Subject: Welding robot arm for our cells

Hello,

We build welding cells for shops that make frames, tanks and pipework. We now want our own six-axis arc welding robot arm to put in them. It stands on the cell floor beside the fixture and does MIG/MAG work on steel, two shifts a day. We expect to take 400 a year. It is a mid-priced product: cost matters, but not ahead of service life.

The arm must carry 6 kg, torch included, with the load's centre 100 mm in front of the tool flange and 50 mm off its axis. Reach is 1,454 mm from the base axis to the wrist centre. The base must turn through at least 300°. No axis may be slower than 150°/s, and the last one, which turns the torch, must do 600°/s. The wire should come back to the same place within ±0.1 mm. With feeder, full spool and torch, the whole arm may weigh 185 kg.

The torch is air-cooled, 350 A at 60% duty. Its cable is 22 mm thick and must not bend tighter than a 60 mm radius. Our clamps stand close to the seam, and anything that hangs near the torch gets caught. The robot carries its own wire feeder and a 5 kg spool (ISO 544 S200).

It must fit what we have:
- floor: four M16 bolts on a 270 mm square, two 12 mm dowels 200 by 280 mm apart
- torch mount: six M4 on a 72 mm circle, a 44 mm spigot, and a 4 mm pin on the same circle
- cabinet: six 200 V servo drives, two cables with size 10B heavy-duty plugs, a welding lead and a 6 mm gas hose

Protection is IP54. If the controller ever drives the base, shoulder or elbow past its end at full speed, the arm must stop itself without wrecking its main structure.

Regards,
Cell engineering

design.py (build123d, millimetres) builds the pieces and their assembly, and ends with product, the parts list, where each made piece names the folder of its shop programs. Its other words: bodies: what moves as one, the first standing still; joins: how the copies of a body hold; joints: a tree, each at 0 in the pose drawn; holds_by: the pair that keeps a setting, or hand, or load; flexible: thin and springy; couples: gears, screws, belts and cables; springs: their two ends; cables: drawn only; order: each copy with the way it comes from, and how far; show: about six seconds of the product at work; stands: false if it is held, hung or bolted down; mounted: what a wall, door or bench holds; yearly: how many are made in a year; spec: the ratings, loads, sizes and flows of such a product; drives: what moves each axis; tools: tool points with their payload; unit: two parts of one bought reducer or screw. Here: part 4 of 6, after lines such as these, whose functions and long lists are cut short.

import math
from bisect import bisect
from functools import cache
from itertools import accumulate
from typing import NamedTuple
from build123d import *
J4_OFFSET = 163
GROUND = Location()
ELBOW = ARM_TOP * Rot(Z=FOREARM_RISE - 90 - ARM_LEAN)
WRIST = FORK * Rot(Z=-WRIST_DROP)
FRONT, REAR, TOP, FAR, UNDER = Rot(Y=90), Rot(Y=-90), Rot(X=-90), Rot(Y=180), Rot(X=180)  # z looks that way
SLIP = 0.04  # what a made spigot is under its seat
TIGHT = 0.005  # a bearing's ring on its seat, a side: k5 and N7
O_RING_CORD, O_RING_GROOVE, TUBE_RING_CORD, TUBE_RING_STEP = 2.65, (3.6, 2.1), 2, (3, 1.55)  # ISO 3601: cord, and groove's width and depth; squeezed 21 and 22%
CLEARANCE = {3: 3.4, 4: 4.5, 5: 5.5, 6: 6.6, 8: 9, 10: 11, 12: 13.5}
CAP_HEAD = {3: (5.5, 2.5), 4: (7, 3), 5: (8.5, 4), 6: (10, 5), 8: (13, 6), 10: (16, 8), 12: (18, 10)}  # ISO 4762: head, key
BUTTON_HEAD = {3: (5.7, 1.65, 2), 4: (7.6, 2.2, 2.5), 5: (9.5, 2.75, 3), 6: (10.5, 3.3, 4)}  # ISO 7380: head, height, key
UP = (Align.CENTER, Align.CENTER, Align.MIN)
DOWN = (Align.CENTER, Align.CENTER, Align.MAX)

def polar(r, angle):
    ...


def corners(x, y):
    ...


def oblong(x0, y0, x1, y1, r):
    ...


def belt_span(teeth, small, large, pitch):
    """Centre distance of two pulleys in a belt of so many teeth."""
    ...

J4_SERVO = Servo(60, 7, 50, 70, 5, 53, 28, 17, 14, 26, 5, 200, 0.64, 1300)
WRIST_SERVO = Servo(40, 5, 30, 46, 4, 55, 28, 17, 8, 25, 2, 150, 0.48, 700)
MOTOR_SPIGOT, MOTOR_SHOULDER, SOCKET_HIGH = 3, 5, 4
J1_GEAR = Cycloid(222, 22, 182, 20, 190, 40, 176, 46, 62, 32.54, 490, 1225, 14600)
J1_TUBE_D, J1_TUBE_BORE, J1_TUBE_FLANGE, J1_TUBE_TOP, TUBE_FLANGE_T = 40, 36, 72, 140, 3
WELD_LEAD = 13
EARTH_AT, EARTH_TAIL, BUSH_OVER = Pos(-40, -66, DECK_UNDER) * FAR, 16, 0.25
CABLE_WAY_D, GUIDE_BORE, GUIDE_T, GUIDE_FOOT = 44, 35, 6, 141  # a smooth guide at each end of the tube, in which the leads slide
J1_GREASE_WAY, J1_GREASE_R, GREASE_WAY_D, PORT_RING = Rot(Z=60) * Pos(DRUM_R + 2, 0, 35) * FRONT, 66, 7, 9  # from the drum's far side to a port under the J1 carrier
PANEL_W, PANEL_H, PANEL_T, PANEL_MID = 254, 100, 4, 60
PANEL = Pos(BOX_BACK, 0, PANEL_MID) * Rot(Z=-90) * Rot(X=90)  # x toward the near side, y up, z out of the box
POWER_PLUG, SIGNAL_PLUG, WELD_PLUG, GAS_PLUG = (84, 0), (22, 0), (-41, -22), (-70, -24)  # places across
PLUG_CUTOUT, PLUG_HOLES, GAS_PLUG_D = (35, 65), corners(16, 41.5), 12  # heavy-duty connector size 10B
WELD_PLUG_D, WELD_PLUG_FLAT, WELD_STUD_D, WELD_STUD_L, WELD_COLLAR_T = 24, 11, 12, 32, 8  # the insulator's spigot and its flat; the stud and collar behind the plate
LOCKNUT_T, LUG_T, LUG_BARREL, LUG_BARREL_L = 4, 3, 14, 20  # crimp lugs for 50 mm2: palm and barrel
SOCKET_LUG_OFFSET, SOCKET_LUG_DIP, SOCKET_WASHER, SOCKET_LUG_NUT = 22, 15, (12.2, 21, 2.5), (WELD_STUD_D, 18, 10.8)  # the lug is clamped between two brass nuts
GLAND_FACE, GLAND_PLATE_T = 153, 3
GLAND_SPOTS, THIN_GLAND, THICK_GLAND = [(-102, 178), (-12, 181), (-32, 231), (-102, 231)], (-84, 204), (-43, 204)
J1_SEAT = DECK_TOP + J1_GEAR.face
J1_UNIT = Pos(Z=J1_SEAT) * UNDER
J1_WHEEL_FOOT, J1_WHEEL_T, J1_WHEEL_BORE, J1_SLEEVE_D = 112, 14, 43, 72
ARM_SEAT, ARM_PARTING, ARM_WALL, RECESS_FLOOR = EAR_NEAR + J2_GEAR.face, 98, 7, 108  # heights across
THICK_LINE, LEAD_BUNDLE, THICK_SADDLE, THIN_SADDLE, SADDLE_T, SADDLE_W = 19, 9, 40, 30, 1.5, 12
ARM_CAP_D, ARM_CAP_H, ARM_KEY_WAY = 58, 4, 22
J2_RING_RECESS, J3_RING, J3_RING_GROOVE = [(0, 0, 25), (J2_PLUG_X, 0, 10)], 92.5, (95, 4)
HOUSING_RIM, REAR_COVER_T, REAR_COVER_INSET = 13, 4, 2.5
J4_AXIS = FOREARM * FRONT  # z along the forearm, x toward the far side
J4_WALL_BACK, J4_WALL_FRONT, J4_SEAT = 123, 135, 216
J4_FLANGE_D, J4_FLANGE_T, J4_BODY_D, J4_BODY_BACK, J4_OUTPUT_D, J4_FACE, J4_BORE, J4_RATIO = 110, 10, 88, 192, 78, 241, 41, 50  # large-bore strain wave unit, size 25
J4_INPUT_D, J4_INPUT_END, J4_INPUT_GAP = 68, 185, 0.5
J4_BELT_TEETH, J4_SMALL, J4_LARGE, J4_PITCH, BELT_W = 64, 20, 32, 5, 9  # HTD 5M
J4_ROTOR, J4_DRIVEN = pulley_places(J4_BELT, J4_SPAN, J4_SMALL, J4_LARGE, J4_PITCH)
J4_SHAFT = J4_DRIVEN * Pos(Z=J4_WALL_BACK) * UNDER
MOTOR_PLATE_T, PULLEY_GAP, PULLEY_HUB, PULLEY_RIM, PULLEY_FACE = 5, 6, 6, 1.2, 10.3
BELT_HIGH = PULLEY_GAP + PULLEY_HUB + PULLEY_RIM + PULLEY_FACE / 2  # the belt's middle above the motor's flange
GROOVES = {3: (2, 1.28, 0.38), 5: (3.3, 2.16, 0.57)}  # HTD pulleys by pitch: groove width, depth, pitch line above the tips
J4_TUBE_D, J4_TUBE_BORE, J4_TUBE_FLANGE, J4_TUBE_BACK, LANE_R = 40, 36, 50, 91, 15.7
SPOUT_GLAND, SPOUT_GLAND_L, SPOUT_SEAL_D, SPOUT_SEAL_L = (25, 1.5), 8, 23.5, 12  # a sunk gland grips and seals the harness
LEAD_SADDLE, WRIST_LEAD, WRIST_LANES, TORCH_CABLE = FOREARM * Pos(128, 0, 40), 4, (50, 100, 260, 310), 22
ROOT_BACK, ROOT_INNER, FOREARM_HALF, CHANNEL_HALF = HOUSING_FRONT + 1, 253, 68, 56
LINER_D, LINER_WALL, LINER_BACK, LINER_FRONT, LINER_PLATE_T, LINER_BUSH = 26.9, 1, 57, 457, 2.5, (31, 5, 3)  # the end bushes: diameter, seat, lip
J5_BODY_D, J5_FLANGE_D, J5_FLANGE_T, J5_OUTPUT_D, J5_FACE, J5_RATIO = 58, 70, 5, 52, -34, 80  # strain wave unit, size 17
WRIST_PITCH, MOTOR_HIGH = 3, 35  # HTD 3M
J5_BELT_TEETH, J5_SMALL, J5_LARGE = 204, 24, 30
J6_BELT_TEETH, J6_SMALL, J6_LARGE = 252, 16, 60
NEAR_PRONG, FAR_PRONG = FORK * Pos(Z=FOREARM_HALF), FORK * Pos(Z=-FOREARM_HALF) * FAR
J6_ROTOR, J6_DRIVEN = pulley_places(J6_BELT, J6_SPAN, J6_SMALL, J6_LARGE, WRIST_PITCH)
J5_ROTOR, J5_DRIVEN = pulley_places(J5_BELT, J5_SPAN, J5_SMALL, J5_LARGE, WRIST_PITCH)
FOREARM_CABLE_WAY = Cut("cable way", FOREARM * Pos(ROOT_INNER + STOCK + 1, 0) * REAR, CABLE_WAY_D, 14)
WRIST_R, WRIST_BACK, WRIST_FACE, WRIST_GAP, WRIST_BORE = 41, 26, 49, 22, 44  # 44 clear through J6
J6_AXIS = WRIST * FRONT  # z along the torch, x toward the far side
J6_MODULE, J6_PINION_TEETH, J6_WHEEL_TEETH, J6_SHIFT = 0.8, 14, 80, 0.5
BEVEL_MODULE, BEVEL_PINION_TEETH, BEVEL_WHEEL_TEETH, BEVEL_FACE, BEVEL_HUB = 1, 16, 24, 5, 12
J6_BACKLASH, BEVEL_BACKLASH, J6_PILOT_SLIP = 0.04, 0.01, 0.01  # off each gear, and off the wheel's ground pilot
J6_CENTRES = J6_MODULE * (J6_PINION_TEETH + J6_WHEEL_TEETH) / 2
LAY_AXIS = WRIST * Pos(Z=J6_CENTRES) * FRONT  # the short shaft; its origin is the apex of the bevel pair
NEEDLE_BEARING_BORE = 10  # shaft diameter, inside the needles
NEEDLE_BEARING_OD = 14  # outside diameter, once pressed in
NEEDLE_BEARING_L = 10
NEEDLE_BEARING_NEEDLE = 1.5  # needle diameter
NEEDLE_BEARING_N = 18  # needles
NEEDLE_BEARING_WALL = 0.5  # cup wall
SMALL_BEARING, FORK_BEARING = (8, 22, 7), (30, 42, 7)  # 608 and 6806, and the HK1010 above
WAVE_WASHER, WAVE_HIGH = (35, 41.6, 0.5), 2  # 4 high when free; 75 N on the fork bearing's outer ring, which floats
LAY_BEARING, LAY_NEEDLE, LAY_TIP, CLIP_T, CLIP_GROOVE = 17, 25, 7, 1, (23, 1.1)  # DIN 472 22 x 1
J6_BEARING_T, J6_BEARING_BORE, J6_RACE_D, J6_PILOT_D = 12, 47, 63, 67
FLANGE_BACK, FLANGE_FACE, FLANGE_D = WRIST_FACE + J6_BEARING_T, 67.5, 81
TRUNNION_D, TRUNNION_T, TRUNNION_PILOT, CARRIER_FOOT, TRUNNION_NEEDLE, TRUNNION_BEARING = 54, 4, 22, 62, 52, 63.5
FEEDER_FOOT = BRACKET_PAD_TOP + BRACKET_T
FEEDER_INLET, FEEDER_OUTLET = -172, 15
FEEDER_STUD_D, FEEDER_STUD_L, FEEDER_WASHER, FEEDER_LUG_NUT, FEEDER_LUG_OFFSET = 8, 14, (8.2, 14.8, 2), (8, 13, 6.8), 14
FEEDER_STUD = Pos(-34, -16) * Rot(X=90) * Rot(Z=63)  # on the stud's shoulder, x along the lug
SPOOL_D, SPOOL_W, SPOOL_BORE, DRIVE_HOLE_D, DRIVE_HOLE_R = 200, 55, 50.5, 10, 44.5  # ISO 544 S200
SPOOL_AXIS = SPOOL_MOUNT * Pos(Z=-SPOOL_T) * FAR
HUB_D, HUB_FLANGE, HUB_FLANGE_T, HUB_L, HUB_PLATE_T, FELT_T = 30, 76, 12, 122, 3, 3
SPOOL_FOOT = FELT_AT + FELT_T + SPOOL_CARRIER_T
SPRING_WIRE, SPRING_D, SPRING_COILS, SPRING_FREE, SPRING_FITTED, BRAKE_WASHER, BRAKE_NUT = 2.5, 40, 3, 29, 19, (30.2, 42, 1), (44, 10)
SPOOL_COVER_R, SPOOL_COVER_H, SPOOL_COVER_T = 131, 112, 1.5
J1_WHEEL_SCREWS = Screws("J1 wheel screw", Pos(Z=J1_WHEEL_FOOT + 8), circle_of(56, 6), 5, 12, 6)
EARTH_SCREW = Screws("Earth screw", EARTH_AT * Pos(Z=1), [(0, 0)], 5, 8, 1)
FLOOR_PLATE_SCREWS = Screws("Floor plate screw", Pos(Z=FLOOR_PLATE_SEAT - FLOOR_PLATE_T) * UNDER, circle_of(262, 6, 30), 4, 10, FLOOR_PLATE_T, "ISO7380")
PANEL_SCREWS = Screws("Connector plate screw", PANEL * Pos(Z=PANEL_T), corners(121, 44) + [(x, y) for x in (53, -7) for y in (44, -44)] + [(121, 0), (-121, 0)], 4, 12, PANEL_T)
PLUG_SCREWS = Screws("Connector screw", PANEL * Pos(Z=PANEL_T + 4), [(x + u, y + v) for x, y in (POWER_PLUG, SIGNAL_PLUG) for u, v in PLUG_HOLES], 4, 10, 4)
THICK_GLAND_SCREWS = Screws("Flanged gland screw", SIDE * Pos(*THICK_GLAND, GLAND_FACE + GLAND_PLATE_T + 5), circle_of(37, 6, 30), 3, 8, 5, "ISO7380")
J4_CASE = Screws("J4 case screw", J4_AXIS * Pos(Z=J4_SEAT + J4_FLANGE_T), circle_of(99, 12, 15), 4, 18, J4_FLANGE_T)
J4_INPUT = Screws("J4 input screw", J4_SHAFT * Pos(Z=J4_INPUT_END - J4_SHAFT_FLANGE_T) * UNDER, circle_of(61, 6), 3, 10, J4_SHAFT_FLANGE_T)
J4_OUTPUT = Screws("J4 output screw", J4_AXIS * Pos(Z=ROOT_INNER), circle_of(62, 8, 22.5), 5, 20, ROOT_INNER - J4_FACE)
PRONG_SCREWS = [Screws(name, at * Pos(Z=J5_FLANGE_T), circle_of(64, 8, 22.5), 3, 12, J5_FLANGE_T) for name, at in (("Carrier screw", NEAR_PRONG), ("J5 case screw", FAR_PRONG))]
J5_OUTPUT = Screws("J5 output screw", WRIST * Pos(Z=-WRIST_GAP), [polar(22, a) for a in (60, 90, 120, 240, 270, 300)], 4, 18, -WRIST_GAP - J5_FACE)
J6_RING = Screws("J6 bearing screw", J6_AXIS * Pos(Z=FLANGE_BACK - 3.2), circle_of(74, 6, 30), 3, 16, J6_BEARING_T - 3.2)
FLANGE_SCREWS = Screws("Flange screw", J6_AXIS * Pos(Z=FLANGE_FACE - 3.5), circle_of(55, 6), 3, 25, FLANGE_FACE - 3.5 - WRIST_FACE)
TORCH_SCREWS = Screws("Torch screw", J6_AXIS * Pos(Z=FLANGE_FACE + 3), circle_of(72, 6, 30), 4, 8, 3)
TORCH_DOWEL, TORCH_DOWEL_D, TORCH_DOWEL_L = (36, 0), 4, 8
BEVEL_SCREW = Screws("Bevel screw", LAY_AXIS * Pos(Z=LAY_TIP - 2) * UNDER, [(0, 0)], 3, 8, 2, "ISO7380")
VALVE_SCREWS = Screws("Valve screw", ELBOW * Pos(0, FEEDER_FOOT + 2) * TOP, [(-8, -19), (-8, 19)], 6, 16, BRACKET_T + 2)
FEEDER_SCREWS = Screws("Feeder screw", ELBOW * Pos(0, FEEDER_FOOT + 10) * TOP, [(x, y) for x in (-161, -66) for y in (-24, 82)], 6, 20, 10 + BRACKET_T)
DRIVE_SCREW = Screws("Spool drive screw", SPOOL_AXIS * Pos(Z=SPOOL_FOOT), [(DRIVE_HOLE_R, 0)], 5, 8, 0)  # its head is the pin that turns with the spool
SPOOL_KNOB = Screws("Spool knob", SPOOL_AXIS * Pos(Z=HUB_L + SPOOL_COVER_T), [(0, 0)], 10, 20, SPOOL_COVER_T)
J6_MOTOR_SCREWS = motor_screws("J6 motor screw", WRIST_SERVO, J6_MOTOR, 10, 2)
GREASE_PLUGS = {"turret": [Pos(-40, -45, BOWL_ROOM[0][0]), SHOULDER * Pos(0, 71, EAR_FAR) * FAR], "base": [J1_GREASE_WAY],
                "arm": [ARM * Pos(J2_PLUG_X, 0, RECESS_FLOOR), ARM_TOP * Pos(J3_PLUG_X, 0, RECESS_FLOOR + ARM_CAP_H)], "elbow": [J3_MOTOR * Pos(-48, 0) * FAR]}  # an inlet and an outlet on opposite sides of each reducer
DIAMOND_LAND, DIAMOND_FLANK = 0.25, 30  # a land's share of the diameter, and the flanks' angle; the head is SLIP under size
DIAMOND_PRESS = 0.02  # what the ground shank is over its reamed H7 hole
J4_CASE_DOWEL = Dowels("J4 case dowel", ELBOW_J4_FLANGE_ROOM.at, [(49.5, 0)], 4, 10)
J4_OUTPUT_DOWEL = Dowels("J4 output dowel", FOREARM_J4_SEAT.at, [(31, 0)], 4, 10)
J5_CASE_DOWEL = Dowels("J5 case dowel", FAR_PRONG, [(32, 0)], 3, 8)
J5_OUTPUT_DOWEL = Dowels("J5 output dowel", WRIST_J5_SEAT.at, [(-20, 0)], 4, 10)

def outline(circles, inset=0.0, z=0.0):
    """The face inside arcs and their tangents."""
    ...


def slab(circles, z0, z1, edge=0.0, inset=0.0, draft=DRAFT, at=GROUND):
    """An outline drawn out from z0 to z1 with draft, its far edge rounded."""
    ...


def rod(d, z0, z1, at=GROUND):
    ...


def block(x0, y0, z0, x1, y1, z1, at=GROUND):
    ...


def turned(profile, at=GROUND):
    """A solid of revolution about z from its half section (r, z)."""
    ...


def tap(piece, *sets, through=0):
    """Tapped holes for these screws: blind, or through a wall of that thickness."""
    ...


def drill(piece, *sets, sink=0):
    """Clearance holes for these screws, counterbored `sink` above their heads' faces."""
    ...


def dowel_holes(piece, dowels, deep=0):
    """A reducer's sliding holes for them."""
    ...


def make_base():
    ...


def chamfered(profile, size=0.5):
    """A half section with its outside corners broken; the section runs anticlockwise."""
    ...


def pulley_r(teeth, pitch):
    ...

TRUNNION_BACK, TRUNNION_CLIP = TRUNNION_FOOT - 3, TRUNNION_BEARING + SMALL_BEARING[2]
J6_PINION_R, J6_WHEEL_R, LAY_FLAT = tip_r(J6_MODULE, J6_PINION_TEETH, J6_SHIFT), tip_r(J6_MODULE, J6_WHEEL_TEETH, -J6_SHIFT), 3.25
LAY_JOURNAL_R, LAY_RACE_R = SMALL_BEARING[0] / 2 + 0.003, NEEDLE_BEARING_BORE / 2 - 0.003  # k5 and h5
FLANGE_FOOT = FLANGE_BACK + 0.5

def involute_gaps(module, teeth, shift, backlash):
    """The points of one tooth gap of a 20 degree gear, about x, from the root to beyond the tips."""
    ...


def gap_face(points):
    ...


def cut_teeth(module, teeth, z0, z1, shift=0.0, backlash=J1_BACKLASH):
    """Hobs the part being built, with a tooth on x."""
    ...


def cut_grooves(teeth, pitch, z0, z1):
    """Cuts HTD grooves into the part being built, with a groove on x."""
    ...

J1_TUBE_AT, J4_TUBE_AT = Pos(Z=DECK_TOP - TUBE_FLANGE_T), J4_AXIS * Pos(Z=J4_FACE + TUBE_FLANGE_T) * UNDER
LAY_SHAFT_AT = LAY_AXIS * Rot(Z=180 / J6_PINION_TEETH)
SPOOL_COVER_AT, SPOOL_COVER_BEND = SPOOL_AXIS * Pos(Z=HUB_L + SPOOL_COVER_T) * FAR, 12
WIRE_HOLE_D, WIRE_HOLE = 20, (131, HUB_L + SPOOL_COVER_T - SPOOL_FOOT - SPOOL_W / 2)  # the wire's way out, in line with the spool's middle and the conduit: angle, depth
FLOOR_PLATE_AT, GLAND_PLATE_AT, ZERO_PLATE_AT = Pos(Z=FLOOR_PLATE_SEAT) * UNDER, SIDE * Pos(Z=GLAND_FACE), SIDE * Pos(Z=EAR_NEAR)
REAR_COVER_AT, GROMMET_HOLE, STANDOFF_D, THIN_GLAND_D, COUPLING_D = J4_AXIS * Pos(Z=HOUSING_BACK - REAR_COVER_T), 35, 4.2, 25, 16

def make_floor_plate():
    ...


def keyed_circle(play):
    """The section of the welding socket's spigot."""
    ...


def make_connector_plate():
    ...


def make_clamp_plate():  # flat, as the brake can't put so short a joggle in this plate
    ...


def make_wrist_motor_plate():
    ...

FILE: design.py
# ---------------------------------------------------------------- standard parts and bought units
@cache
def make_screw(standard, d, length):
    head, high, key = (CAP_HEAD[d][0], d, CAP_HEAD[d][1]) if standard == "ISO4762" else BUTTON_HEAD[d]
    crown = [(head / 2, 0.9 * high), (head / 2 - 0.1 * high, high)] if standard == "ISO4762" else [(head / 2, 0.15 * high), (0.42 * head, 0.55 * high), (0.27 * head, high)]
    with BuildPart() as screw:
        add(turned([(0, -length), (0.4 * d, -length), (d / 2, 0.1 * d - length), (d / 2, 0), (head / 2, 0), *crown, (0, high)]))
        with BuildSketch(Plane.XY.offset(high)):
            RegularPolygon(key / 2, 6, major_radius=False)
        extrude(amount=-0.55 * high, mode=Mode.SUBTRACT)
    return screw.part


@cache
def make_socket_plug(d, length, key):
    """A set screw or a grease plug, under z = 0."""
    with BuildPart() as plug:
        Cylinder(d / 2, length, align=DOWN)
        with BuildSketch():
            RegularPolygon(key / 2, 6, major_radius=False)
        extrude(amount=-0.4 * length, mode=Mode.SUBTRACT)
    return plug.part


@cache
def make_ring(bore, outside, width):
    """A washer, spacer, standoff or bung, standing on z = 0."""
    with BuildPart() as ring:
        Cylinder(outside / 2, width, align=UP)
        if bore:
            Hole(bore / 2)
    return ring.part


@cache
def make_dowel(d, length):
    with BuildPart() as dowel:
        Cylinder(d / 2, length, align=UP)
        chamfer(dowel.edges().filter_by(GeomType.CIRCLE), d / 10)
    return dowel.part


@cache
def make_diamond_pin(d, length):
    """A round shank, and a head that is relieved to two lands on y."""
    r, shank, lead, land = (d - SLIP) / 2, (d + DIAMOND_PRESS) / 2, d / 10, DIAMOND_LAND * d / 2
    waist = land + r * math.tan(math.radians(DIAMOND_FLANK))
    with BuildPart() as pin:
        add(turned([(0, length / 2), (r, length / 2), (r, length - lead), (r - lead, length), (0, length)]))
        with BuildSketch():
            Polygon((waist, 0), (land, r), (-land, r), (-waist, 0), (-land, -r), (land, -r), align=None)
        extrude(amount=length, mode=Mode.INTERSECT)
        add(turned([(0, 0), (shank - lead, 0), (shank, lead), (shank, length / 2), (0, length / 2)]))
    return pin.part


def make_inner_ring(bearing):
    bore, outside, width = bearing
    return make_ring(bore, bore + 0.32 * (outside - bore), width)


def make_outer_ring(bearing):
    """With the balls and the seals."""
    bore, outside, width = bearing
    inner, lip = (bore + 0.32 * (outside - bore)) / 2 + 0.04, outside / 2 - 0.14 * (outside - bore)
    with BuildPart() as ring:
        add(turned([(inner, 0.3), (lip, 0.3), (lip, 0), (outside / 2, 0), (outside / 2, width), (lip, width), (lip, width - 0.3), (inner, width - 0.3)]))
    return ring.part


def ball_track(bearing, play=0.0):
    bore, outside, width = bearing
    return Solid.make_torus((bore + outside) / 4, (outside - bore) / 8 + play, Plane.XY.offset(width / 2))


def make_thin_inner_ring(bearing):
    with BuildPart() as ring:
        add(make_inner_ring(bearing))
        add(ball_track(bearing, 0.02), mode=Mode.SUBTRACT)
    return ring.part


def make_thin_outer_ring(bearing):
    """It is a sliding fit in its seat, and the balls tie it to the inner ring."""
    with BuildPart() as ring:
        add([make_outer_ring(bearing), ball_track(bearing)])
    return ring.part


def make_needle_bearing_cup():
    with BuildPart() as cup:
        Cylinder(NEEDLE_BEARING_OD / 2, NEEDLE_BEARING_L)
        fillet(cup.edges().filter_by(GeomType.CIRCLE), 0.8 * NEEDLE_BEARING_WALL)  # drawn and rolled over
        Cylinder(NEEDLE_BEARING_OD / 2 - NEEDLE_BEARING_WALL, NEEDLE_BEARING_L - 2 * NEEDLE_BEARING_WALL, mode=Mode.SUBTRACT)
        Cylinder(NEEDLE_BEARING_BORE / 2 + 0.2 * NEEDLE_BEARING_NEEDLE, NEEDLE_BEARING_L, mode=Mode.SUBTRACT)  # the lips keep the cage in
    return Pos(0, 0, NEEDLE_BEARING_L / 2) * cup.part


def make_needle_bearing_needles():
    middle, room = (NEEDLE_BEARING_BORE + NEEDLE_BEARING_NEEDLE) / 2, NEEDLE_BEARING_L - 2 * NEEDLE_BEARING_WALL
    with BuildPart() as needles:
        Cylinder(middle + 0.25 * NEEDLE_BEARING_NEEDLE, room - 0.2)  # the cage
        Cylinder(middle - 0.2 * NEEDLE_BEARING_NEEDLE, room, mode=Mode.SUBTRACT)
        with PolarLocations(middle, NEEDLE_BEARING_N):
            Cylinder(NEEDLE_BEARING_NEEDLE / 2 - 0.01, room - 0.4 * NEEDLE_BEARING_NEEDLE - 0.6)
    return Pos(0, 0, NEEDLE_BEARING_L / 2) * needles.part


def make_wave_washer():
    bore, outside, thick = WAVE_WASHER
    wave = (WAVE_HIGH - thick) / 2
    rims = [Edge.make_spline([(*polar(d / 2, a), wave + polar(wave, 3 * a)[0]) for a in range(0, 360, 10)], periodic=True) for d in (bore, outside)]
    with BuildPart() as washer:
        extrude(Face.make_surface_from_curves(*rims), amount=thick, dir=(0, 0, 1))
    return washer.part


def make_lip_seal(shaft, outside, width):
    """Its back lies on z = 0; its open side, toward +z, faces what it holds back."""
    with BuildPart() as seal:
        add(turned([(shaft / 2 + 1, 0), (outside / 2, 0), (outside / 2, width), (outside / 2 - 1.2, width), (outside / 2 - 1.2, 1.3), (shaft / 2 + 1.9, 1.3), (shaft / 2 + 1.9, 0.8 * width), (shaft / 2, 0.7 * width)]))
    return seal.part


def spigot_ring(gear):
    return gear.spigot - 2 * O_RING_GROOVE[1]


def make_o_ring(bore, cord=O_RING_CORD):
    with BuildPart() as ring:
        Torus((bore + cord) / 2, cord / 2)
    return ring.part


def make_j2_output_ring():
    """An O-ring as it lies along the wall of its pear-shaped recess."""
    path = outline(J2_RING_RECESS, O_RING_CORD / 2).outer_wire()
    with BuildPart() as ring:
        with BuildSketch(Plane(path @ 0, z_dir=path % 0)):
            Circle(O_RING_CORD / 2)
        sweep(path=path)
    return ring.part


def make_circlip(bore, outside, thick):
    with BuildPart() as clip:
        add(rod(outside, 0, thick))
        Hole(bore / 2)
        add(block(-2, -outside, 0, 2, 0, thick), mode=Mode.SUBTRACT)
    return clip.part


def make_bore_circlip():
    """DIN 472 22 x 1 with its lugs, as it lies in its groove; the lugs leave 14.6 clear."""
    outer, lug, back, hole, gap = CLIP_GROOVE[0] / 2, 4.2, 2.5, 2, 5.1
    reach, across = outer - lug + hole, gap / 2 + hole
    turn = math.asin(across / reach)
    with BuildPart() as clip:
        with BuildSketch():
            Circle(outer + back)
            with Locations((0, -0.2 * back)):
                Circle(outer - 0.8 * back, mode=Mode.SUBTRACT)
            with Locations(Rot(Z=math.degrees(turn)) * Pos(-gap / 4, -outer)):
                Rectangle(2 * hole + gap / 2, 2 * lug)
            mirror(about=Plane.YZ)
            Circle(outer, mode=Mode.INTERSECT)
            Rectangle(gap, 2 * outer, align=(Align.CENTER, Align.MAX), mode=Mode.SUBTRACT)
            with Locations(*[(side * across, -reach * math.cos(turn)) for side in (-1, 1)]):
                Circle(hole / 2, mode=Mode.SUBTRACT)
        extrude(amount=CLIP_T)
    return clip.part


def octagon(across, diagonal, z0, z1):
    with BuildPart() as part:
        with BuildSketch(Plane.XY.offset(z0)):
            Rectangle(across, across)
            Rectangle(diagonal, diagonal, rotation=45, mode=Mode.INTERSECT)
        extrude(amount=z1 - z0)
    return part.part


def power_socket(m):
    """The mouth of a motor's power and brake socket, z outward."""
    return Pos(m.frame / 2 + (SOCKET_HIGH if m.frame < 80 else m.frame / 6), 0, 0.2 * m.frame - m.flange - m.stator) * FRONT


def encoder_socket(m):
    return Pos(encoder_r(m) + SOCKET_HIGH, 0, -m.flange - m.stator - m.brake - m.encoder / 2) * FRONT


def encoder_r(m):
    return max(0.32 * m.frame, 17)


def make_motor_stator(m, screws):
    waist, rotor = m.pcd - CAP_HEAD[m.screw][0] - 1, 0.55 * m.frame
    with BuildPart() as stator:
        add(octagon(m.frame, m.pcd + 2 * m.screw, -m.flange, 0))
        add(octagon(m.frame, waist, -m.flange - m.stator, -m.flange))
        add(turned([(0, 0), (m.spigot / 2, 0), (m.spigot / 2, MOTOR_SPIGOT - 0.5), (m.spigot / 2 - 0.5, MOTOR_SPIGOT), (0, MOTOR_SPIGOT)]))
        add(rod(0.28 * m.frame, -m.frame / 4, 0, power_socket(m)))
        add([rod(rotor + 1, -m.flange - m.stator, -m.flange - 8), rod(m.shaft + 4.1, -m.flange - 9, MOTOR_SPIGOT)], mode=Mode.SUBTRACT)
        with Locations(*[(x, -y) for x, y in screws.spots]):
            Cylinder(CLEARANCE[m.screw] / 2, m.flange, align=DOWN, mode=Mode.SUBTRACT)
    return stator.part


def make_motor_brake(m):
    back = -m.flange - m.stator
    with BuildPart() as brake:
        add(octagon(m.frame - 1, m.pcd - CAP_HEAD[m.screw][0] - 2, back - m.brake, back))
        add([rod(m.shaft + 0.1, back - m.brake, back), rod(0.6 * m.frame + 1, back - m.brake / 2 - 3, back - m.brake / 2 + 3)], mode=Mode.SUBTRACT)
    return brake.part


def make_motor_encoder(m):
    back = -m.flange - m.stator - m.brake
    with BuildPart() as encoder:
        add(rod(2 * encoder_r(m), back - m.encoder, back))
        fillet(encoder.edges().sort_by(Axis.Z)[0], 3)
        add(rod(m.encoder / 2 + 1, -SOCKET_HIGH - 2, 0, encoder_socket(m)))
        add(rod(0.4 * m.frame + 1, back - m.encoder / 2, back), mode=Mode.SUBTRACT)
    return encoder.part


SET_SCREW, SEAL_WASHER, END_SCREW_FRAME = (4, 4, 2), (6.2, 10, 1), 80  # motors of this frame and over have a tapped shaft


def shaft_key(m):
    """The DIN 6885 key of a motor's shaft, on x."""
    return block(0, -m.key / 2, MOTOR_SHOULDER + 2, m.shaft / 2 + 0.4 * m.key, m.key / 2, m.reach - 2)


def make_motor_rotor(m):
    """Shaft with its key, magnets, brake disc and encoder disc."""
    back = -m.flange - m.stator
    with BuildPart() as rotor:
        add([rod(m.shaft, back - m.brake - 4, m.reach), rod(m.shaft + 4, back + 2, MOTOR_SHOULDER), rod(0.55 * m.frame, back + 6, -m.flange - 8.5)])
        add([rod(0.6 * m.frame, back - m.brake / 2 - 2.5, back - m.brake / 2 + 2.5), rod(0.4 * m.frame, back - m.brake - 4, back - m.brake - 2)])
        add(shaft_key(m))
        if m.frame >= END_SCREW_FRAME:
            add(rod(m.key, m.reach - 15, m.reach), mode=Mode.SUBTRACT)
    return rotor.part


def make_cycloid_case(g, place, screws, dowels, threaded=False):
    core, (wide, deep) = g.spigot / 2 - 11.7, O_RING_GROOVE
    groove = [(g.spigot / 2 - r, -g.deep / 2 + z * wide / 2) for r, z in ((0, -1), (deep, -1), (deep, 1), (0, 1))]
    with BuildPart() as case:
        add(turned([(core, -g.deep), (g.spigot / 2 - 1, -g.deep), (g.spigot / 2, 1 - g.deep), *groove, (g.spigot / 2, 0), (g.flange / 2, 0), (g.flange / 2, g.thick - 1), (g.flange / 2 - 1, g.thick),
                    (g.nose / 2, g.thick), (g.nose / 2, g.nose_end), (g.output / 2 + 0.05, g.nose_end), (g.output / 2 + 0.05, g.nose_end - 10), (core, g.nose_end - 10)]))
        tap(place, screws) if threaded else drill(place, screws)
        dowel_holes(place, dowels, g.thick + 1)
    return case.part


def make_cycloid_carrier(g, place, dowels, *screws, through=False, port=None):
    core = g.spigot / 2 - 12
    with BuildPart() as carrier:
        add(turned([(g.bore / 2, -g.deep), (core, -g.deep), (core, g.nose_end - 9.9), (g.output / 2, g.nose_end - 9.9), (g.output / 2, g.face - 0.5), (g.output / 2 - 0.5, g.face), (g.bore / 2, g.face)]))
        add(rod(g.bore + 4.1, 0, 6.1), mode=Mode.SUBTRACT)
        drill(place, *screws, sink=g.deep) if through else tap(place, *screws)
        dowel_holes(place, dowels)
        if port:
            add(rod(GREASE_WAY_D, 0, g.face / 2, place.inverse() * port), mode=Mode.SUBTRACT)
    return carrier.part


def make_input_gear(m, shank, screw, place):
    """The sun pinion that is sold with a cycloidal reducer, bored for the motor."""
    end = m.reach + screw.grip - SEAL_WASHER[2]
    with BuildPart() as gear:
        add(turned([(0, MOTOR_SHOULDER), (shank / 2 - 1, MOTOR_SHOULDER), (shank / 2, MOTOR_SHOULDER + 2), (shank / 2, 55), (8, 60), (8, end - 16), (10.5, end - 16), (10.5, end), (0, end)]))
        cut_teeth(1.5, 12, end - 16, end)
        add([rod(m.shaft, 0, m.reach + 0.5), block(0, -m.key / 2, 0, m.shaft / 2 + 0.45 * m.key, m.key / 2, m.reach)], mode=Mode.SUBTRACT)
        drill(place, screw)
    return gear.part


def make_j1_input_sleeve():
    top = J1_SEAT - J1_WHEEL_FOOT - 2
    with BuildPart() as sleeve:
        add([rod(J1_GEAR.bore - 0.1, top, J1_GEAR.nose_end), rod(J1_GEAR.bore + 4, 0.05, 6.05), rod(J1_SLEEVE_D, top, -J1_GEAR.deep - 0.1)])
        Hole(J1_WHEEL_BORE / 2)
        tap(J1_UNIT, J1_WHEEL_SCREWS)
    return sleeve.part


J4_UNIT, J4_UNIT_INPUT = J4_AXIS * Pos(Z=J4_SEAT), J4_SHAFT * Pos(Z=J4_SEAT)


def make_j4_housing():
    with BuildPart() as housing:
        add([rod(J4_BODY_D, J4_BODY_BACK - J4_SEAT, ROOT_BACK - 2 - J4_SEAT), rod(J4_FLANGE_D, 0, J4_FLANGE_T)])
        add([rod(J4_BORE + 5.1, -30, 30), rod(J4_OUTPUT_D + 0.1, 6, 30)], mode=Mode.SUBTRACT)
        drill(J4_UNIT, J4_CASE)
        dowel_holes(J4_UNIT, J4_CASE_DOWEL)
    return housing.part


def make_j4_output():
    with BuildPart() as output:
        add(rod(J4_OUTPUT_D, 6.1, J4_FACE - J4_SEAT))
        Hole(J4_BORE / 2)
        tap(J4_UNIT, J4_OUTPUT)
        dowel_holes(J4_UNIT, J4_OUTPUT_DOWEL)
    return output.part


def make_j4_wave_generator():
    with BuildPart() as shaft:
        add([rod(J4_BORE + 5, J4_INPUT_END - J4_SEAT, 5.5), rod(J4_INPUT_D, J4_INPUT_END - J4_SEAT, J4_BODY_BACK - J4_SEAT - J4_INPUT_GAP)])
        Hole(J4_BORE / 2)
        tap(J4_UNIT_INPUT, J4_INPUT, through=8)
    return shaft.part


J5_DEEP = -FOREARM_HALF - J5_FACE


def make_j5_housing():
    with BuildPart() as housing:
        add([rod(J5_BODY_D, J5_DEEP + 3, 0), rod(J5_FLANGE_D, 0, J5_FLANGE_T)])
        add([rod(WRIST_SERVO.shaft + 0.1, -20, 10), rod(J5_OUTPUT_D + 0.1, J5_DEEP, -18), rod(42, -18, -6)], mode=Mode.SUBTRACT)
        drill(FAR_PRONG, PRONG_SCREWS[1])
        dowel_holes(FAR_PRONG, J5_CASE_DOWEL)
    return housing.part


def make_j5_output():
    with BuildPart() as output:
        add(rod(J5_OUTPUT_D, J5_DEEP, -18.1))
        add(rod(WRIST_SERVO.shaft + 0.1, -23, -18), mode=Mode.SUBTRACT)
        tap(FAR_PRONG, J5_OUTPUT)
        dowel_holes(FAR_PRONG, J5_OUTPUT_DOWEL)
    return output.part


def make_j5_wave_generator():
    with BuildPart() as generator:
        add([rod(WRIST_SERVO.shaft, -22.5, WRIST_SERVO.reach), rod(41, -17.5, -6.1), shaft_key(WRIST_SERVO)])
    return generator.part


def make_j6_outer_ring():
    with BuildPart() as ring:
        add([rod(2 * WRIST_R, WRIST_FACE, FLANGE_BACK), rod(J6_PILOT_D, WRIST_FACE - 2, WRIST_FACE)])
        Hole(J6_RACE_D / 2 + 0.05)
        drill(J6_AXIS, J6_RING, sink=4)
    return ring.part


def make_j6_inner_ring():
    with BuildPart() as ring:
        add(rod(J6_RACE_D, WRIST_FACE, FLANGE_FOOT))
        Hole(J6_BEARING_BORE / 2)
        drill(J6_AXIS, FLANGE_SCREWS)
    return ring.part


def bevel_teeth(teeth, mate, turn, front, hub, back):
    """A straight bevel gear with its apex at the origin and a gap at `turn` degrees."""
    cone, m = math.atan2(teeth, mate), BEVEL_MODULE
    reach = m * math.hypot(teeth, mate) / 2
    along, out = Vector(math.sin(cone), 0, math.cos(cone)), Vector(math.cos(cone), 0, -math.sin(cone))
    heel, toe = ([along * reach * f + out * m * h * f for h in (1, -1.6)] for f in (1, 1 - BEVEL_FACE / reach))
    virtual = teeth / math.cos(cone)
    plane = Plane(along * reach - out * m * virtual / 2, x_dir=out, z_dir=along)
    gap = plane * gap_face(involute_gaps(m, virtual, 0, BEVEL_BACKLASH))
    cutter = Solid.make_loft([gap.outer_wire().transform_geometry(Matrix([[f, 0, 0, 0], [0, f, 0, 0], [0, 0, f, 0], [0, 0, 0, 1]])) for f in (0.6, 1.08)], ruled=True)
    with BuildPart() as gear:
        add(turned([(0, front), (toe[1].X, front), *((p.X, p.Z) for p in (toe[0], heel[0], heel[1])), (hub / 2, heel[1].Z + 1), (hub / 2, back), (0, back)]))
        add([Rot(Z=turn + 360 * k / teeth) * cutter for k in range(teeth)], mode=Mode.SUBTRACT)
    return gear.part


BEVEL_PINION_AT = J6_DRIVEN * Pos(Z=J6_CENTRES - FOREARM_HALF)
PULLEY_KEY_AT, PULLEY_KEY_L = J6_DRIVEN * Pos(SMALL_BEARING[0] / 2 - 0.6 * WRIST_SERVO.key, 0, BELT_HIGH - 3) * FRONT, 14


def make_bevel_wheel():
    """It is pressed on the short shaft and its flats, and clamped by the end screw."""
    with BuildPart() as wheel:
        add(bevel_teeth(BEVEL_WHEEL_TEETH, BEVEL_PINION_TEETH, 180 - 180 / J6_PINION_TEETH, LAY_TIP - 2, BEVEL_HUB, LAY_BEARING))
        with BuildSketch(Plane.XY.offset(LAY_TIP - 0.2)):
            Circle(LAY_JOURNAL_R - TIGHT)
            Rectangle(2 * (LAY_FLAT - TIGHT), BEVEL_HUB, mode=Mode.INTERSECT)
        extrude(amount=LAY_BEARING, mode=Mode.SUBTRACT)
        drill(LAY_SHAFT_AT, BEVEL_SCREW)
    return wheel.part


def pulley_key(width):
    with BuildPart() as key:
        with BuildSketch():
            SlotOverall(PULLEY_KEY_L, width)
        extrude(amount=WRIST_SERVO.key)
    return key.part


def make_pulley_key():
    return pulley_key(WRIST_SERVO.key)

def make_bevel_pinion():
    toward, end = (BEVEL_PINION_AT.inverse() * WRIST).x_axis.direction, FOREARM_HALF + WRIST_SERVO.reach - J6_CENTRES
    with BuildPart() as pinion:
        add(bevel_teeth(BEVEL_PINION_TEETH, BEVEL_WHEEL_TEETH, math.degrees(math.atan2(toward.Y, toward.X)) + 180 / BEVEL_PINION_TEETH, 8, 2 * LAY_RACE_R, TRUNNION_BEARING - J6_CENTRES))
        add(rod(2 * LAY_JOURNAL_R, 15, end))
        add(BEVEL_PINION_AT.inverse() * PULLEY_KEY_AT * pulley_key(WRIST_SERVO.key - 4 * TIGHT), mode=Mode.SUBTRACT)  # P9
    return pinion.part


def set_screw_places(m):
    """Two set screws press a pulley on its shaft, so that its key doesn't work."""
    return [Rot(Z=turn) * Pos(m.shaft / 2 + SET_SCREW[1], 0, PULLEY_GAP + PULLEY_HUB / 2) * FRONT for turn in (90, 180)]


def make_pulley(teeth, pitch, m):
    """Bored and keyed as the motor's shaft, and drawn at its height above the motor's flange."""
    r, low, bore = pulley_r(teeth, pitch), PULLEY_GAP + PULLEY_HUB + PULLEY_RIM, m.shaft
    with BuildPart() as pulley:
        add(rod(2 * r, low, low + PULLEY_FACE))
        cut_grooves(teeth, pitch, low, low + PULLEY_FACE)
        add([rod(bore + 8, PULLEY_GAP, low), rod(2 * r + 4.5, low - PULLEY_RIM, low), rod(2 * r + 4.5, low + PULLEY_FACE, low + PULLEY_FACE + PULLEY_RIM)])
        Hole(bore / 2)
        add(block(0, -m.key / 2, 0, bore / 2 + 0.48 * m.key, m.key / 2, m.reach + 1), mode=Mode.SUBTRACT)
        add([rod(SET_SCREW[0], -SET_SCREW[1] - 1, 1, at) for at in set_screw_places(m)], mode=Mode.SUBTRACT)
    return pulley.part


def make_belt(teeth, small, large, pitch):
    span, (width, depth, land) = belt_span(teeth, small, large, pitch), GROOVES[pitch]
    r1, r2 = small * pitch / math.tau, large * pitch / math.tau
    a = math.asin((r1 - r2) / span)
    run, wrap = span * math.cos(a), r2 * (math.pi - 2 * a)

    def point(s, h):
        s %= teeth * pitch
        if s < run:
            return (r1 + h) * math.sin(a) + s * math.cos(a), (r1 + h) * math.cos(a) - s * math.sin(a)
        if s < run + wrap:
            x, y = polar(r2 + h, math.degrees(math.pi / 2 - a - (s - run) / r2))
            return span + x, y
        if s < 2 * run + wrap:
            return span + (r2 + h) * math.sin(a) - (s - run - wrap) * math.cos(a), -(r2 + h) * math.cos(a) - (s - run - wrap) * math.sin(a)
        return polar(r1 + h, math.degrees(a - math.pi / 2 - (s - 2 * run - wrap) / r1))

    tooth = [(-0.45 * width, 0.02 - land), (-0.25 * width, -land - 0.8 * depth), (0.25 * width, -land - 0.8 * depth), (0.45 * width, 0.02 - land)]
    with BuildPart() as belt:
        with BuildSketch(Plane.XY.offset(BELT_HIGH - BELT_W / 2)):
            add(outline([(0, 0, r1 + 0.26 * pitch), (span, 0, r2 + 0.26 * pitch)]))
            Polygon(*[point(k * pitch + u, h) for k in range(teeth) for u, h in tooth][::-1], align=None, mode=Mode.SUBTRACT)
        extrude(amount=BELT_W)
    return belt.part


def make_saddle(line, spacing):
    """A two-hole saddle that squeezes a line which runs along x."""
    middle = line / 2 - 0.5
    with BuildPart() as saddle:
        add(slab([(0, -spacing / 2, SADDLE_W / 2), (0, spacing / 2, SADDLE_W / 2)], 0, SADDLE_T, draft=0))
        for size, mode in ((line + 2 * SADDLE_T, Mode.ADD), (line, Mode.SUBTRACT)):
            with BuildSketch(Plane.YZ):
                with Locations((0, middle)):
                    Circle(size / 2)
                Rectangle(size, middle, align=(Align.CENTER, Align.MIN))
                split(bisect_by=Plane.XZ, keep=Keep.BOTTOM)
            extrude(amount=SADDLE_W / 2, both=True, mode=mode)
        with Locations((0, -spacing / 2), (0, spacing / 2)):
            Hole(CLEARANCE[4] / 2)
    return saddle.part


def make_lead_bush(d, length, *leads):
    """Slit rubber, larger than its seat and tighter than its leads (x, y, diameter)."""
    with BuildPart() as bush:
        Cylinder(d / 2 + BUSH_OVER, length, align=UP)
        for x, y, lead in leads:
            with Locations((x, y)):
                Hole(lead / 2 - 0.1)
    return bush.part


def make_forearm_bush():
    """Slit rubber that centres the liner and presses the wrist leads against it."""
    with BuildPart() as bush:
        add(make_lead_bush(FOREARM_CABLE_WAY.shape, 6, (0, 0, LINER_D)))
        for lane in WRIST_LANES:
            add(slab([(0, 0, WRIST_LEAD / 2 - 0.1), (LANE_R, 0, WRIST_LEAD / 2 - 0.1)], 0, 6, draft=0, at=Rot(Z=180 - lane)), mode=Mode.SUBTRACT)
    return bush.part


def make_liner_bush():
    """It is pressed over the liner's end, at z = 0, and covers its edge."""
    outside, seat, lip = LINER_BUSH
    with BuildPart() as bush:
        add(rod(outside, -seat, lip))
        Hole(LINER_D / 2 - LINER_WALL - 0.2)
        fillet(bush.faces().sort_by(Axis.Z)[-1].edges(), lip / 2)
        add(rod(LINER_D - 0.08, -seat, 0), mode=Mode.SUBTRACT)
    return bush.part


def make_socket_lug():
    """A right-angle crimp lug; its barrel stands beside the stud."""
    with BuildPart() as lug:
        add(slab([(0, 0, WELD_STUD_D - 1), (SOCKET_LUG_OFFSET, 0, LUG_BARREL / 2 + 0.5)], 0, LUG_T, draft=0))
        add(rod(LUG_BARREL, LUG_T, LUG_T + LUG_BARREL_L, Pos(SOCKET_LUG_OFFSET, 0)))
        Hole(WELD_STUD_D / 2 + 0.5)
    return lug.part


def make_feeder_lug():
    with BuildPart() as lug:
        add(slab([(0, 0, FEEDER_STUD_D + 1), (FEEDER_LUG_OFFSET, 0, LUG_BARREL / 2)], 0, LUG_T, draft=0))
        add(rod(LUG_BARREL, FEEDER_LUG_OFFSET, FEEDER_LUG_OFFSET + LUG_BARREL_L, Pos(Z=LUG_BARREL / 2 + 0.5) * FRONT))
        Hole(FEEDER_STUD_D / 2 + 0.2)
    return lug.part


def make_earth_terminal():
    with BuildPart() as terminal:
        add([rod(10, 0, EARTH_SCREW.grip), block(0, -2, 0, 9, 2, EARTH_SCREW.grip), rod(4.4, 8, EARTH_TAIL, Pos(Z=2.2) * FRONT)])
        Hole(2.65)
    return terminal.part


def make_nut(d, across, high):
    with BuildPart() as nut:
        with BuildSketch():
            RegularPolygon(across / 2, 6, major_radius=False)
            Circle(d / 2, mode=Mode.SUBTRACT)
        extrude(amount=high)
    return nut.part


def make_end_cap(d, deep, crown=0):
    """A rubber-covered sealing cap that is pressed into a bore under z = 0."""
    with BuildPart() as cap:
        Cylinder(d / 2, deep, align=DOWN)
        if crown:
            Cylinder(crown / 2, ARM_CAP_H, align=UP)
            fillet(cap.edges().sort_by(Axis.Z)[-1], 2)
        add(rod(d - 4, -deep, -1.5), mode=Mode.SUBTRACT)
    return cap.part


def make_fitting(thread, long, across, high, bore):
    """A cable gland, bulkhead or coupling: a hexagon and a domed nut on z = 0, its thread below."""
    with BuildPart() as fitting:
        with BuildSketch():
            RegularPolygon(across / 2, 6, major_radius=False, rotation=30)
        extrude(amount=0.25 * high)
        add(turned([(0, -long), (thread / 2, -long), (thread / 2, 0), (0.47 * across, 0), (0.47 * across, 0.8 * high), (0.36 * across, high), (0, high)]))
        if bore:
            Hole(bore / 2)
    return fitting.part


def make_locknut(thread, across):
    with BuildPart() as nut:
        add(make_nut(thread, across, LOCKNUT_T).moved(Pos(Z=-LOCKNUT_T) * Rot(Z=30)))
    return nut.part


def make_flanged_gland():
    with BuildPart() as gland:
        add(turned([(THICK_LINE / 2, -GLAND_PLATE_T), (THICK_LINE / 2 + 2.8, -GLAND_PLATE_T), (THICK_LINE / 2 + 2.8, 0), (23, 0), (23, 5), (14.5, 5), (14.5, 15), (12, 19), (THICK_LINE / 2, 19)]))
        with Locations(*THICK_GLAND_SCREWS.spots):
            Hole(CLEARANCE[3] / 2)
    return gland.part


def make_grommet(bore, hole, panel):
    with BuildPart() as grommet:
        add(turned([(bore / 2, -3), (hole / 2 + 3, -3), (hole / 2 + 3, 0), (hole / 2, 0), (hole / 2, panel), (hole / 2 + 2, panel), (hole / 2 + 1, panel + 1.5), (bore / 2, panel + 1.5)]))
    return grommet.part


def make_liner_wiper():
    """A grommet whose thin, greased lip runs on the liner."""
    with BuildPart() as wiper:
        add(make_grommet(LINER_D + 2, GROMMET_HOLE, REAR_COVER_T))
        add(make_ring(LINER_D - 0.2, LINER_D + 3, 1))
    return wiper.part


def make_lead_clamp(place, size, slots, screws):
    """A block that squeezes leads (diameter, place across) against a face."""
    with BuildPart() as clamp:
        Box(*size, align=DOWN)
        for d, y in slots:
            add(slab([(0, -d / 2, d / 2 - 0.2), (0, 1, d / 2 - 0.2)], -6, 6, draft=0, at=Pos(0, y) * Rot(Z=90) * Rot(X=90)), mode=Mode.SUBTRACT)
        drill(place, screws)
    return clamp.part


def make_cable_guide():
    with BuildPart() as guide:
        Cylinder(CABLE_WAY_D / 2 + 0.04, GUIDE_T, align=UP)
        Hole(GUIDE_BORE / 2)
        fillet(guide.edges().filter_by(GeomType.CIRCLE).sort_by(SortBy.RADIUS)[:2], GUIDE_T / 2 - 0.2)
    return guide.part


def make_spout_gland():
    """The hollow screw that squeezes the seal round the harness."""
    with BuildPart() as gland:
        Cylinder(SPOUT_GLAND[0] / 2, SPOUT_GLAND_L, align=DOWN)
        Hole(THICK_LINE / 2 + 0.25)
        Box(SPOUT_GLAND[0], 3, 2, align=DOWN, mode=Mode.SUBTRACT)
    return gland.part


def make_welding_socket():
    """The brass core, with its stud; the connector plate's inner face is z = 0."""
    with BuildPart() as core:
        add([rod(20, PANEL_T + 3, PANEL_T + 15), rod(WELD_STUD_D, -WELD_STUD_L, PANEL_T + 3)])
        add(rod(13, PANEL_T + 5, PANEL_T + 15), mode=Mode.SUBTRACT)
    return core.part


def make_socket_insulator():
    with BuildPart() as insulator:
        add(rod(32, PANEL_T, PANEL_T + 16))
        fillet(insulator.edges().sort_by(Axis.Z)[-1], 2)
        extrude(Pos(Z=-3) * keyed_circle(0), PANEL_T + 3, dir=(0, 0, 1))
        add([rod(20.1, PANEL_T + 3, PANEL_T + 16), rod(WELD_STUD_D + 0.2, -3, PANEL_T + 3)], mode=Mode.SUBTRACT)
    return insulator.part


def make_socket_collar():
    with BuildPart() as collar:
        Cylinder(15, WELD_COLLAR_T, align=DOWN)
        Cylinder(WELD_PLUG_D / 2 + 0.1, 3.5, align=DOWN, mode=Mode.SUBTRACT)
        Hole(WELD_STUD_D / 2 + 0.1)
    return collar.part


def make_panel_connector():
    """Bulkhead housing size 10B with its insert and two latch levers."""
    with BuildPart() as housing:
        add([slab(oblong(-21.5, -46.5, 21.5, 46.5, 4), 0, 4, draft=0), slab(oblong(-20.5, -36.5, 20.5, 36.5, 4), 4, 28, draft=0), block(-17, -32, -14, 17, 32, 0)])
        add(slab(oblong(-17.5, -33, 17.5, 33, 3), 18, 28, draft=0), mode=Mode.SUBTRACT)
        for side in (1, -1):
            add(rod(6, -23.5, 23.5, Pos(0, 24 * side, 14) * FRONT))
            with BuildSketch(Plane.YZ.offset(22), Plane.YZ.offset(-23.5)):
                Polygon(*[(side * y, z) for y, z in [(17, 9), (38, 9), (40, 30), (48, 33), (48, 35), (36, 35), (26, 39), (12, 36), (11, 31), (19, 30), (19, 22), (17, 20)][::side]], align=None)
            extrude(amount=1.5)
            add(block(-23.5, 27 * side - 3, 33, 23.5, 27 * side + 3, 36))
        with Locations(*PLUG_HOLES):
            Hole(CLEARANCE[4] / 2)
    return housing.part


FEEDER_AT, FEEDER_MID, ROLL_SPAN = ELBOW * Pos(0, J4_OFFSET), -112, 26
FEEDER_MOTOR = Pos(FEEDER_MID + 4, 0)


def make_feeder_frame():
    """Four-roll wire feeder: plate, insulated foot, pressure arms with their knobs, inlet and the outlet's seat; the wire runs along X."""
    foot = FEEDER_FOOT - J4_OFFSET
    with BuildPart() as frame:
        add(slab(oblong(-171, -48, -52, -3, 16), -18, 0, draft=0))
        add(slab(oblong(-171, -48, -52, 14, 16), -6, 0, inset=3, draft=0), mode=Mode.SUBTRACT)
        add(rod(88, -30, -12, FEEDER_MOTOR))
        add(block(-171, foot, -90, -50, foot + 10, 32))
        with BuildSketch(Plane.XY.offset(-30)):
            Polygon((-150, foot + 9), (-140, foot + 9), (-132, -46), (-143, -46), align=None)
            Polygon((-79, foot + 9), (-69, foot + 9), (-81, -46), (-91, -46), align=None)
        extrude(amount=30)
        add(block(-141, foot + 9, -30, -78, -40, -22))
        add([rod(16, -7, 4, Pos(FEEDER_MID + x, y)) for x, y in ((-28, -35), (30, -35))] + [rod(15, -13, 6, Pos(FEEDER_MID + 1, 15))])
        add([rod(9, 4, 7, Pos(FEEDER_MID + x, y)) for x, y in ((-28, -35), (30, -35))])
        add([turned([(0, -13), (5, -13), (5, -5), (13.4, -5), (13.4, 7), (8.5, 7), (8.5, 5), (7.5, 5), (7.5, 8), (5, 8), (5, 10), (0, 10)], Pos(FEEDER_MID + x, y)) for x, y in corners(ROLL_SPAN, 14)])
        for x in (-164, -62):
            add(block(x - 7, -8, -12, x + 7, 12, 7))
            add(turned([(0, 10), (7, 10), (7, 20), (4.5, 23), (4.5, 40), (7.5, 44), (7.5, 64), (6, 66), (0, 66)], Pos(x, 0) * TOP))
        add(rod(14, FEEDER_INLET, -165, FRONT))
        add([rod(6, FEEDER_MID + x0, FEEDER_MID + x1, FRONT) for x0, x1 in ((-46, -36), (-16, 16), (36, 44))])  # the wire's guides before, between and behind the rolls
        add(rod(28, -55, -40, FRONT), mode=Mode.SUBTRACT)
        drill(FEEDER_AT, FEEDER_SCREWS)
    return frame.part


def make_feeder_motor():
    with BuildPart() as motor:
        add(turned([(0, -72), (46, -72), (55, -62), (55, -38), (47, -34), (47, -30), (0, -30)], FEEDER_MOTOR))
    return motor.part


def make_feeder_outlet():
    """The torch cable's connector, with its current stud underneath."""
    with BuildPart() as outlet:
        add([rod(28, -55, -19, FRONT), rod(2 * FEEDER_STUD_D, -6, 0, FEEDER_STUD), rod(FEEDER_STUD_D, 0, FEEDER_STUD_L, FEEDER_STUD)])
    return outlet.part


def make_feeder_sleeve():
    with BuildPart() as sleeve:
        add(rod(26, -19, FEEDER_OUTLET, FRONT))
    return sleeve.part


VALVE_AT, VALVE_PORT = ELBOW * Pos(0, FEEDER_FOOT), (8, 28, 12)


def make_gas_valve():
    with BuildPart() as valve:
        add([block(-16, 0, -26, 19, 2, 26), block(-2, 2, -10, 19, 35, 10), block(-4, 35, -9, 14, 44, 9), rod(16, 44, 51, Pos(6, 0) * TOP), rod(9, 10, VALVE_PORT[2], Pos(*VALVE_PORT[:2]))])
        drill(VALVE_AT, VALVE_SCREWS)
    return valve.part


TORCH_AT = WRIST * Pos(FLANGE_FACE, 0)
NECK_D, NECK_KNEE, NECK_BEND, NECK_BEND_R, NOZZLE_D = 14, 209, 33, 40, 16
NOZZLE_AT = Pos(NECK_KNEE, 0) * Rot(Z=-NECK_BEND) * FRONT
INSULATOR, NOZZLE_END = (39, 58), 113


def make_torch_mount():
    """Collision mount with its adapter flange; its spigot enters the 44 bore."""
    with BuildPart() as mount:
        add(turned([(12, -3), (WRIST_BORE / 2 - 0.02, -3), (WRIST_BORE / 2 - 0.02, 0), (WRIST_R, 0), (WRIST_R, 6.5), (26, 6.5), (26, 11), (30, 12), (30.5, 47), (27, 49), (0, 49), (0, 10), (12, 10)], FRONT))
        for at in (FRONT * Pos(*polar(29, turn)) for turn in (60, 120, 240, 300)):  # ribs, and the heads of the screws in them
            add([rod(10, 22, 45, at), rod(5.5, 45, 48, at)])
        add(rod(4, 28, 31.5, Pos(43, 0) * Rot(X=-23)))
        add([rod(3.5, WRIST_R - 0.5, WRIST_R + 0.8, Pos(3.25, 0) * Rot(X=turn)) for turn in range(-18, 342, 45)])  # the screw heads round the adapter flange
        drill(TORCH_AT, TORCH_SCREWS, sink=5)
        add(rod(TORCH_DOWEL_D + 0.05, 0, 4, FRONT * Pos(*TORCH_DOWEL)), mode=Mode.SUBTRACT)
    return mount.part


def make_torch_boot():
    ribs = [(r, 51 + 4 * k + z) for k in range(3) for r, z in ((26, 0), (29.5, 0.8), (29.5, 2.4), (26, 3.2))]
    with BuildPart() as boot:
        add(turned([(NECK_D / 2, 49), (26, 49), *ribs, (28.5, 64), (16, 88), (14.5, 112), (8.5, 113), (8.5, 118), (NECK_D / 2, 118)], FRONT))
    return boot.part


def make_torch_neck():
    with BuildPart() as neck:
        with BuildLine() as path:
            FilletPolyline((49, 0), (NECK_KNEE, 0), (NOZZLE_AT * Pos(Z=INSULATOR[0])).position, radius=NECK_BEND_R)
        with BuildSketch(Plane.YZ.offset(49)):
            Circle(NECK_D / 2)
        sweep(path=path.line)
    return neck.part


def make_torch_insulator():
    with BuildPart() as insulator:
        add(rod(NOZZLE_D - 1, *INSULATOR))
    return insulator.part


def make_gas_nozzle():
    with BuildPart() as nozzle:
        add(turned([(6.5, INSULATOR[1]), (NOZZLE_D / 2, INSULATOR[1]), (NOZZLE_D / 2, NOZZLE_END - 4), (7, NOZZLE_END), (6, NOZZLE_END)]))
    return nozzle.part


def make_contact_tip():
    with BuildPart() as tip:
        add(turned([(0.7, INSULATOR[1]), (4.5, INSULATOR[1]), (4.5, 84), (3, 86), (3, NOZZLE_END - 2), (2, NOZZLE_END + 2), (0.7, NOZZLE_END + 2)]))
    return tip.part


SPOOL_CORE, SPOOL_CHEEK, COIL_R, EYELET_D, COUPLING_HIGH = 52.5, 4, 89, 14, 9


def make_wire_spool():
    with BuildPart() as spool:
        add(rod(SPOOL_D, 0, SPOOL_W))
        add(turned([(SPOOL_CORE, SPOOL_CHEEK), (SPOOL_D, SPOOL_CHEEK), (SPOOL_D, SPOOL_W - SPOOL_CHEEK), (SPOOL_CORE, SPOOL_W - SPOOL_CHEEK)]), mode=Mode.SUBTRACT)
        Hole(SPOOL_BORE / 2)
        with Locations(*DRIVE_SCREW.spots):
            Hole(DRIVE_HOLE_D / 2)
    return spool.part


def make_brake_nut():
    with BuildPart() as nut:
        Cylinder(BRAKE_NUT[0] / 2, BRAKE_NUT[1], align=UP)
        Hole(HUB_D / 2)
        with PolarLocations(BRAKE_NUT[0] / 2, 4):
            Box(4, 5, BRAKE_NUT[1], align=UP, mode=Mode.SUBTRACT)
    return nut.part


def make_wire_eyelet():
    with BuildPart() as eyelet:
        add([rod(EYELET_D, -3, 4), rod(EYELET_D + 4, -5, -3)])
        Hole(EYELET_D / 2 - 2)
        fillet(eyelet.edges().filter_by(GeomType.CIRCLE).sort_by(SortBy.RADIUS)[:2], 1.8)
    return eyelet.part


def make_conduit_coupling():
    with BuildPart() as coupling:
        add(turned(chamfered([(2, -12), (COUPLING_D / 2, -12), (COUPLING_D / 2, 0), (20, 0), (20, COUPLING_HIGH), (2, COUPLING_HIGH)], 1)))
    return coupling.part


def make_star_knob():
    with BuildPart() as knob:
        add([rod(SPOOL_KNOB.d, -SPOOL_KNOB.length, 0), rod(24, 0, 14), rod(50, 14, 28)])
        with Locations((0, 0, 14)), PolarLocations(30, 6):
            Cylinder(9, 14, align=UP, mode=Mode.SUBTRACT)
    return knob.part


# ---------------------------------------------------------------- assembly
def fitted(screws):
    return [at * make_screw(screws.standard, screws.d, screws.length) for at in screws.places()]


def pinned(dowels):
    pin = make_diamond_pin(dowels.d, dowels.length)
    return [at * Pos(Z=-dowels.length / 2) * Rot(Z=math.degrees(math.atan2(y, x))) * pin for at, (x, y) in zip(dowels.places(), dowels.spots)]


PULLEYS = {"J4 motor pulley": (J4_ROTOR, J4_SMALL, J4_PITCH, J4_SERVO), "J5 motor pulley": (J5_ROTOR, J5_SMALL, WRIST_PITCH, WRIST_SERVO), "J5 input pulley": (J5_DRIVEN, J5_LARGE, WRIST_PITCH, WRIST_SERVO),
           "J6 motor pulley": (J6_ROTOR, J6_SMALL, WRIST_PITCH, WRIST_SERVO), "J6 input pulley": (J6_DRIVEN, J6_LARGE, WRIST_PITCH, WRIST_SERVO)}
SET_SCREW_PLACES = [at * place for at, _, _, m in PULLEYS.values() for place in set_screw_places(m)]
SMALL_BEARING_PLACES, NEEDLE_PLACES = [LAY_AXIS * Pos(Z=LAY_BEARING), WRIST * Pos(Z=TRUNNION_BEARING)], [LAY_AXIS * Pos(Z=LAY_NEEDLE), WRIST * Pos(Z=TRUNNION_NEEDLE)]
CLIP_PLACES, PULLEY_SPACER = [LAY_AXIS * Pos(Z=LAY_BEARING - CLIP_T), WRIST * Pos(Z=TRUNNION_CLIP)], (8.1, 12, FOREARM_HALF + PULLEY_GAP - TRUNNION_CLIP)
GUIDE_PLACES = [J1_TUBE_AT * UNDER, Pos(Z=GUIDE_FOOT)]
PLUG_PLACES = [at for places in GREASE_PLUGS.values() for at in places]
PANEL_FACE = PANEL * Pos(Z=PANEL_T)
THIN_GLAND_AT, THICK_GLAND_AT = (GLAND_PLATE_AT * Pos(*p, GLAND_PLATE_T) for p in (THIN_GLAND, THICK_GLAND))
TUBE_RING_AT, J1_TUBE_RING, J4_TUBE_RING = Pos(Z=TUBE_FLANGE_T - TUBE_RING_STEP[1] + TUBE_RING_CORD / 2), J1_TUBE_FLANGE - 2 * TUBE_RING_STEP[0], J4_TUBE_FLANGE - 2 * TUBE_RING_STEP[0]
OUTPUT_RING_AT, FOREARM_BUSH_AT, FEEDER_NUT = Pos(Z=ARM_SEAT + O_RING_GROOVE[1] - O_RING_CORD / 2), J4_AXIS * Pos(Z=ROOT_INNER - 7), (6, 10, 5.2)
WIRE_GROMMET_AT = SPOOL_COVER_AT * Rot(Z=WIRE_HOLE[0]) * Pos(SPOOL_COVER_R, 0, WIRE_HOLE[1]) * REAR
FEEDER_LUG_AT, LINER_BUSH_PLACES = FEEDER_AT * FEEDER_STUD, [J4_AXIS * Pos(Z=LINER_FRONT), J4_AXIS * Pos(Z=LINER_BACK) * UNDER]
FITTING_THREAD, WELD_PLUG_AT, SPOOL_NUT_AT = 10, PANEL * Pos(*WELD_PLUG), SPOOL_AXIS * Pos(Z=SPOOL_FOOT + SPOOL_W)

if __name__ == "__main__":
    wrist_motor = [make_motor_stator(WRIST_SERVO, J6_MOTOR_SCREWS), make_motor_brake(WRIST_SERVO), make_motor_encoder(WRIST_SERVO), make_motor_rotor(WRIST_SERVO)]
    wrist_motor_plate, clamp_plate, connector = make_wrist_motor_plate(), make_clamp_plate(), make_panel_connector()
    harness_saddle, line_saddle, feeder_nut = make_saddle(THICK_LINE, THICK_SADDLE), make_saddle(WELD_LEAD, THIN_SADDLE), make_nut(*FEEDER_NUT)
    small_inner, small_outer, circlip = make_inner_ring(SMALL_BEARING), make_outer_ring(SMALL_BEARING), make_bore_circlip()
    needle_cup, needles, cable_guide = make_needle_bearing_cup(), make_needle_bearing_needles(), make_cable_guide()
    liner_bush = make_liner_bush()
    assembly = Compound(children=[
        GROUND * make_base(),  # Base-1
        FLOOR_PLATE_AT * make_floor_plate(),  # Floor plate-1
        *fitted(FLOOR_PLATE_SCREWS),  # Floor plate screw
        PANEL * make_connector_plate(),  # Connector plate-1
        *fitted(PANEL_SCREWS),  # Connector plate screw
        *[PANEL_FACE * Pos(*p) * connector for p in (POWER_PLUG, SIGNAL_PLUG)],  # Panel connector
        *fitted(PLUG_SCREWS),  # Connector screw
        WELD_PLUG_AT * make_welding_socket(),  # Welding current socket-1
        WELD_PLUG_AT * make_socket_insulator(),  # Socket insulator-1
        WELD_PLUG_AT * make_socket_collar(),  # Socket collar-1
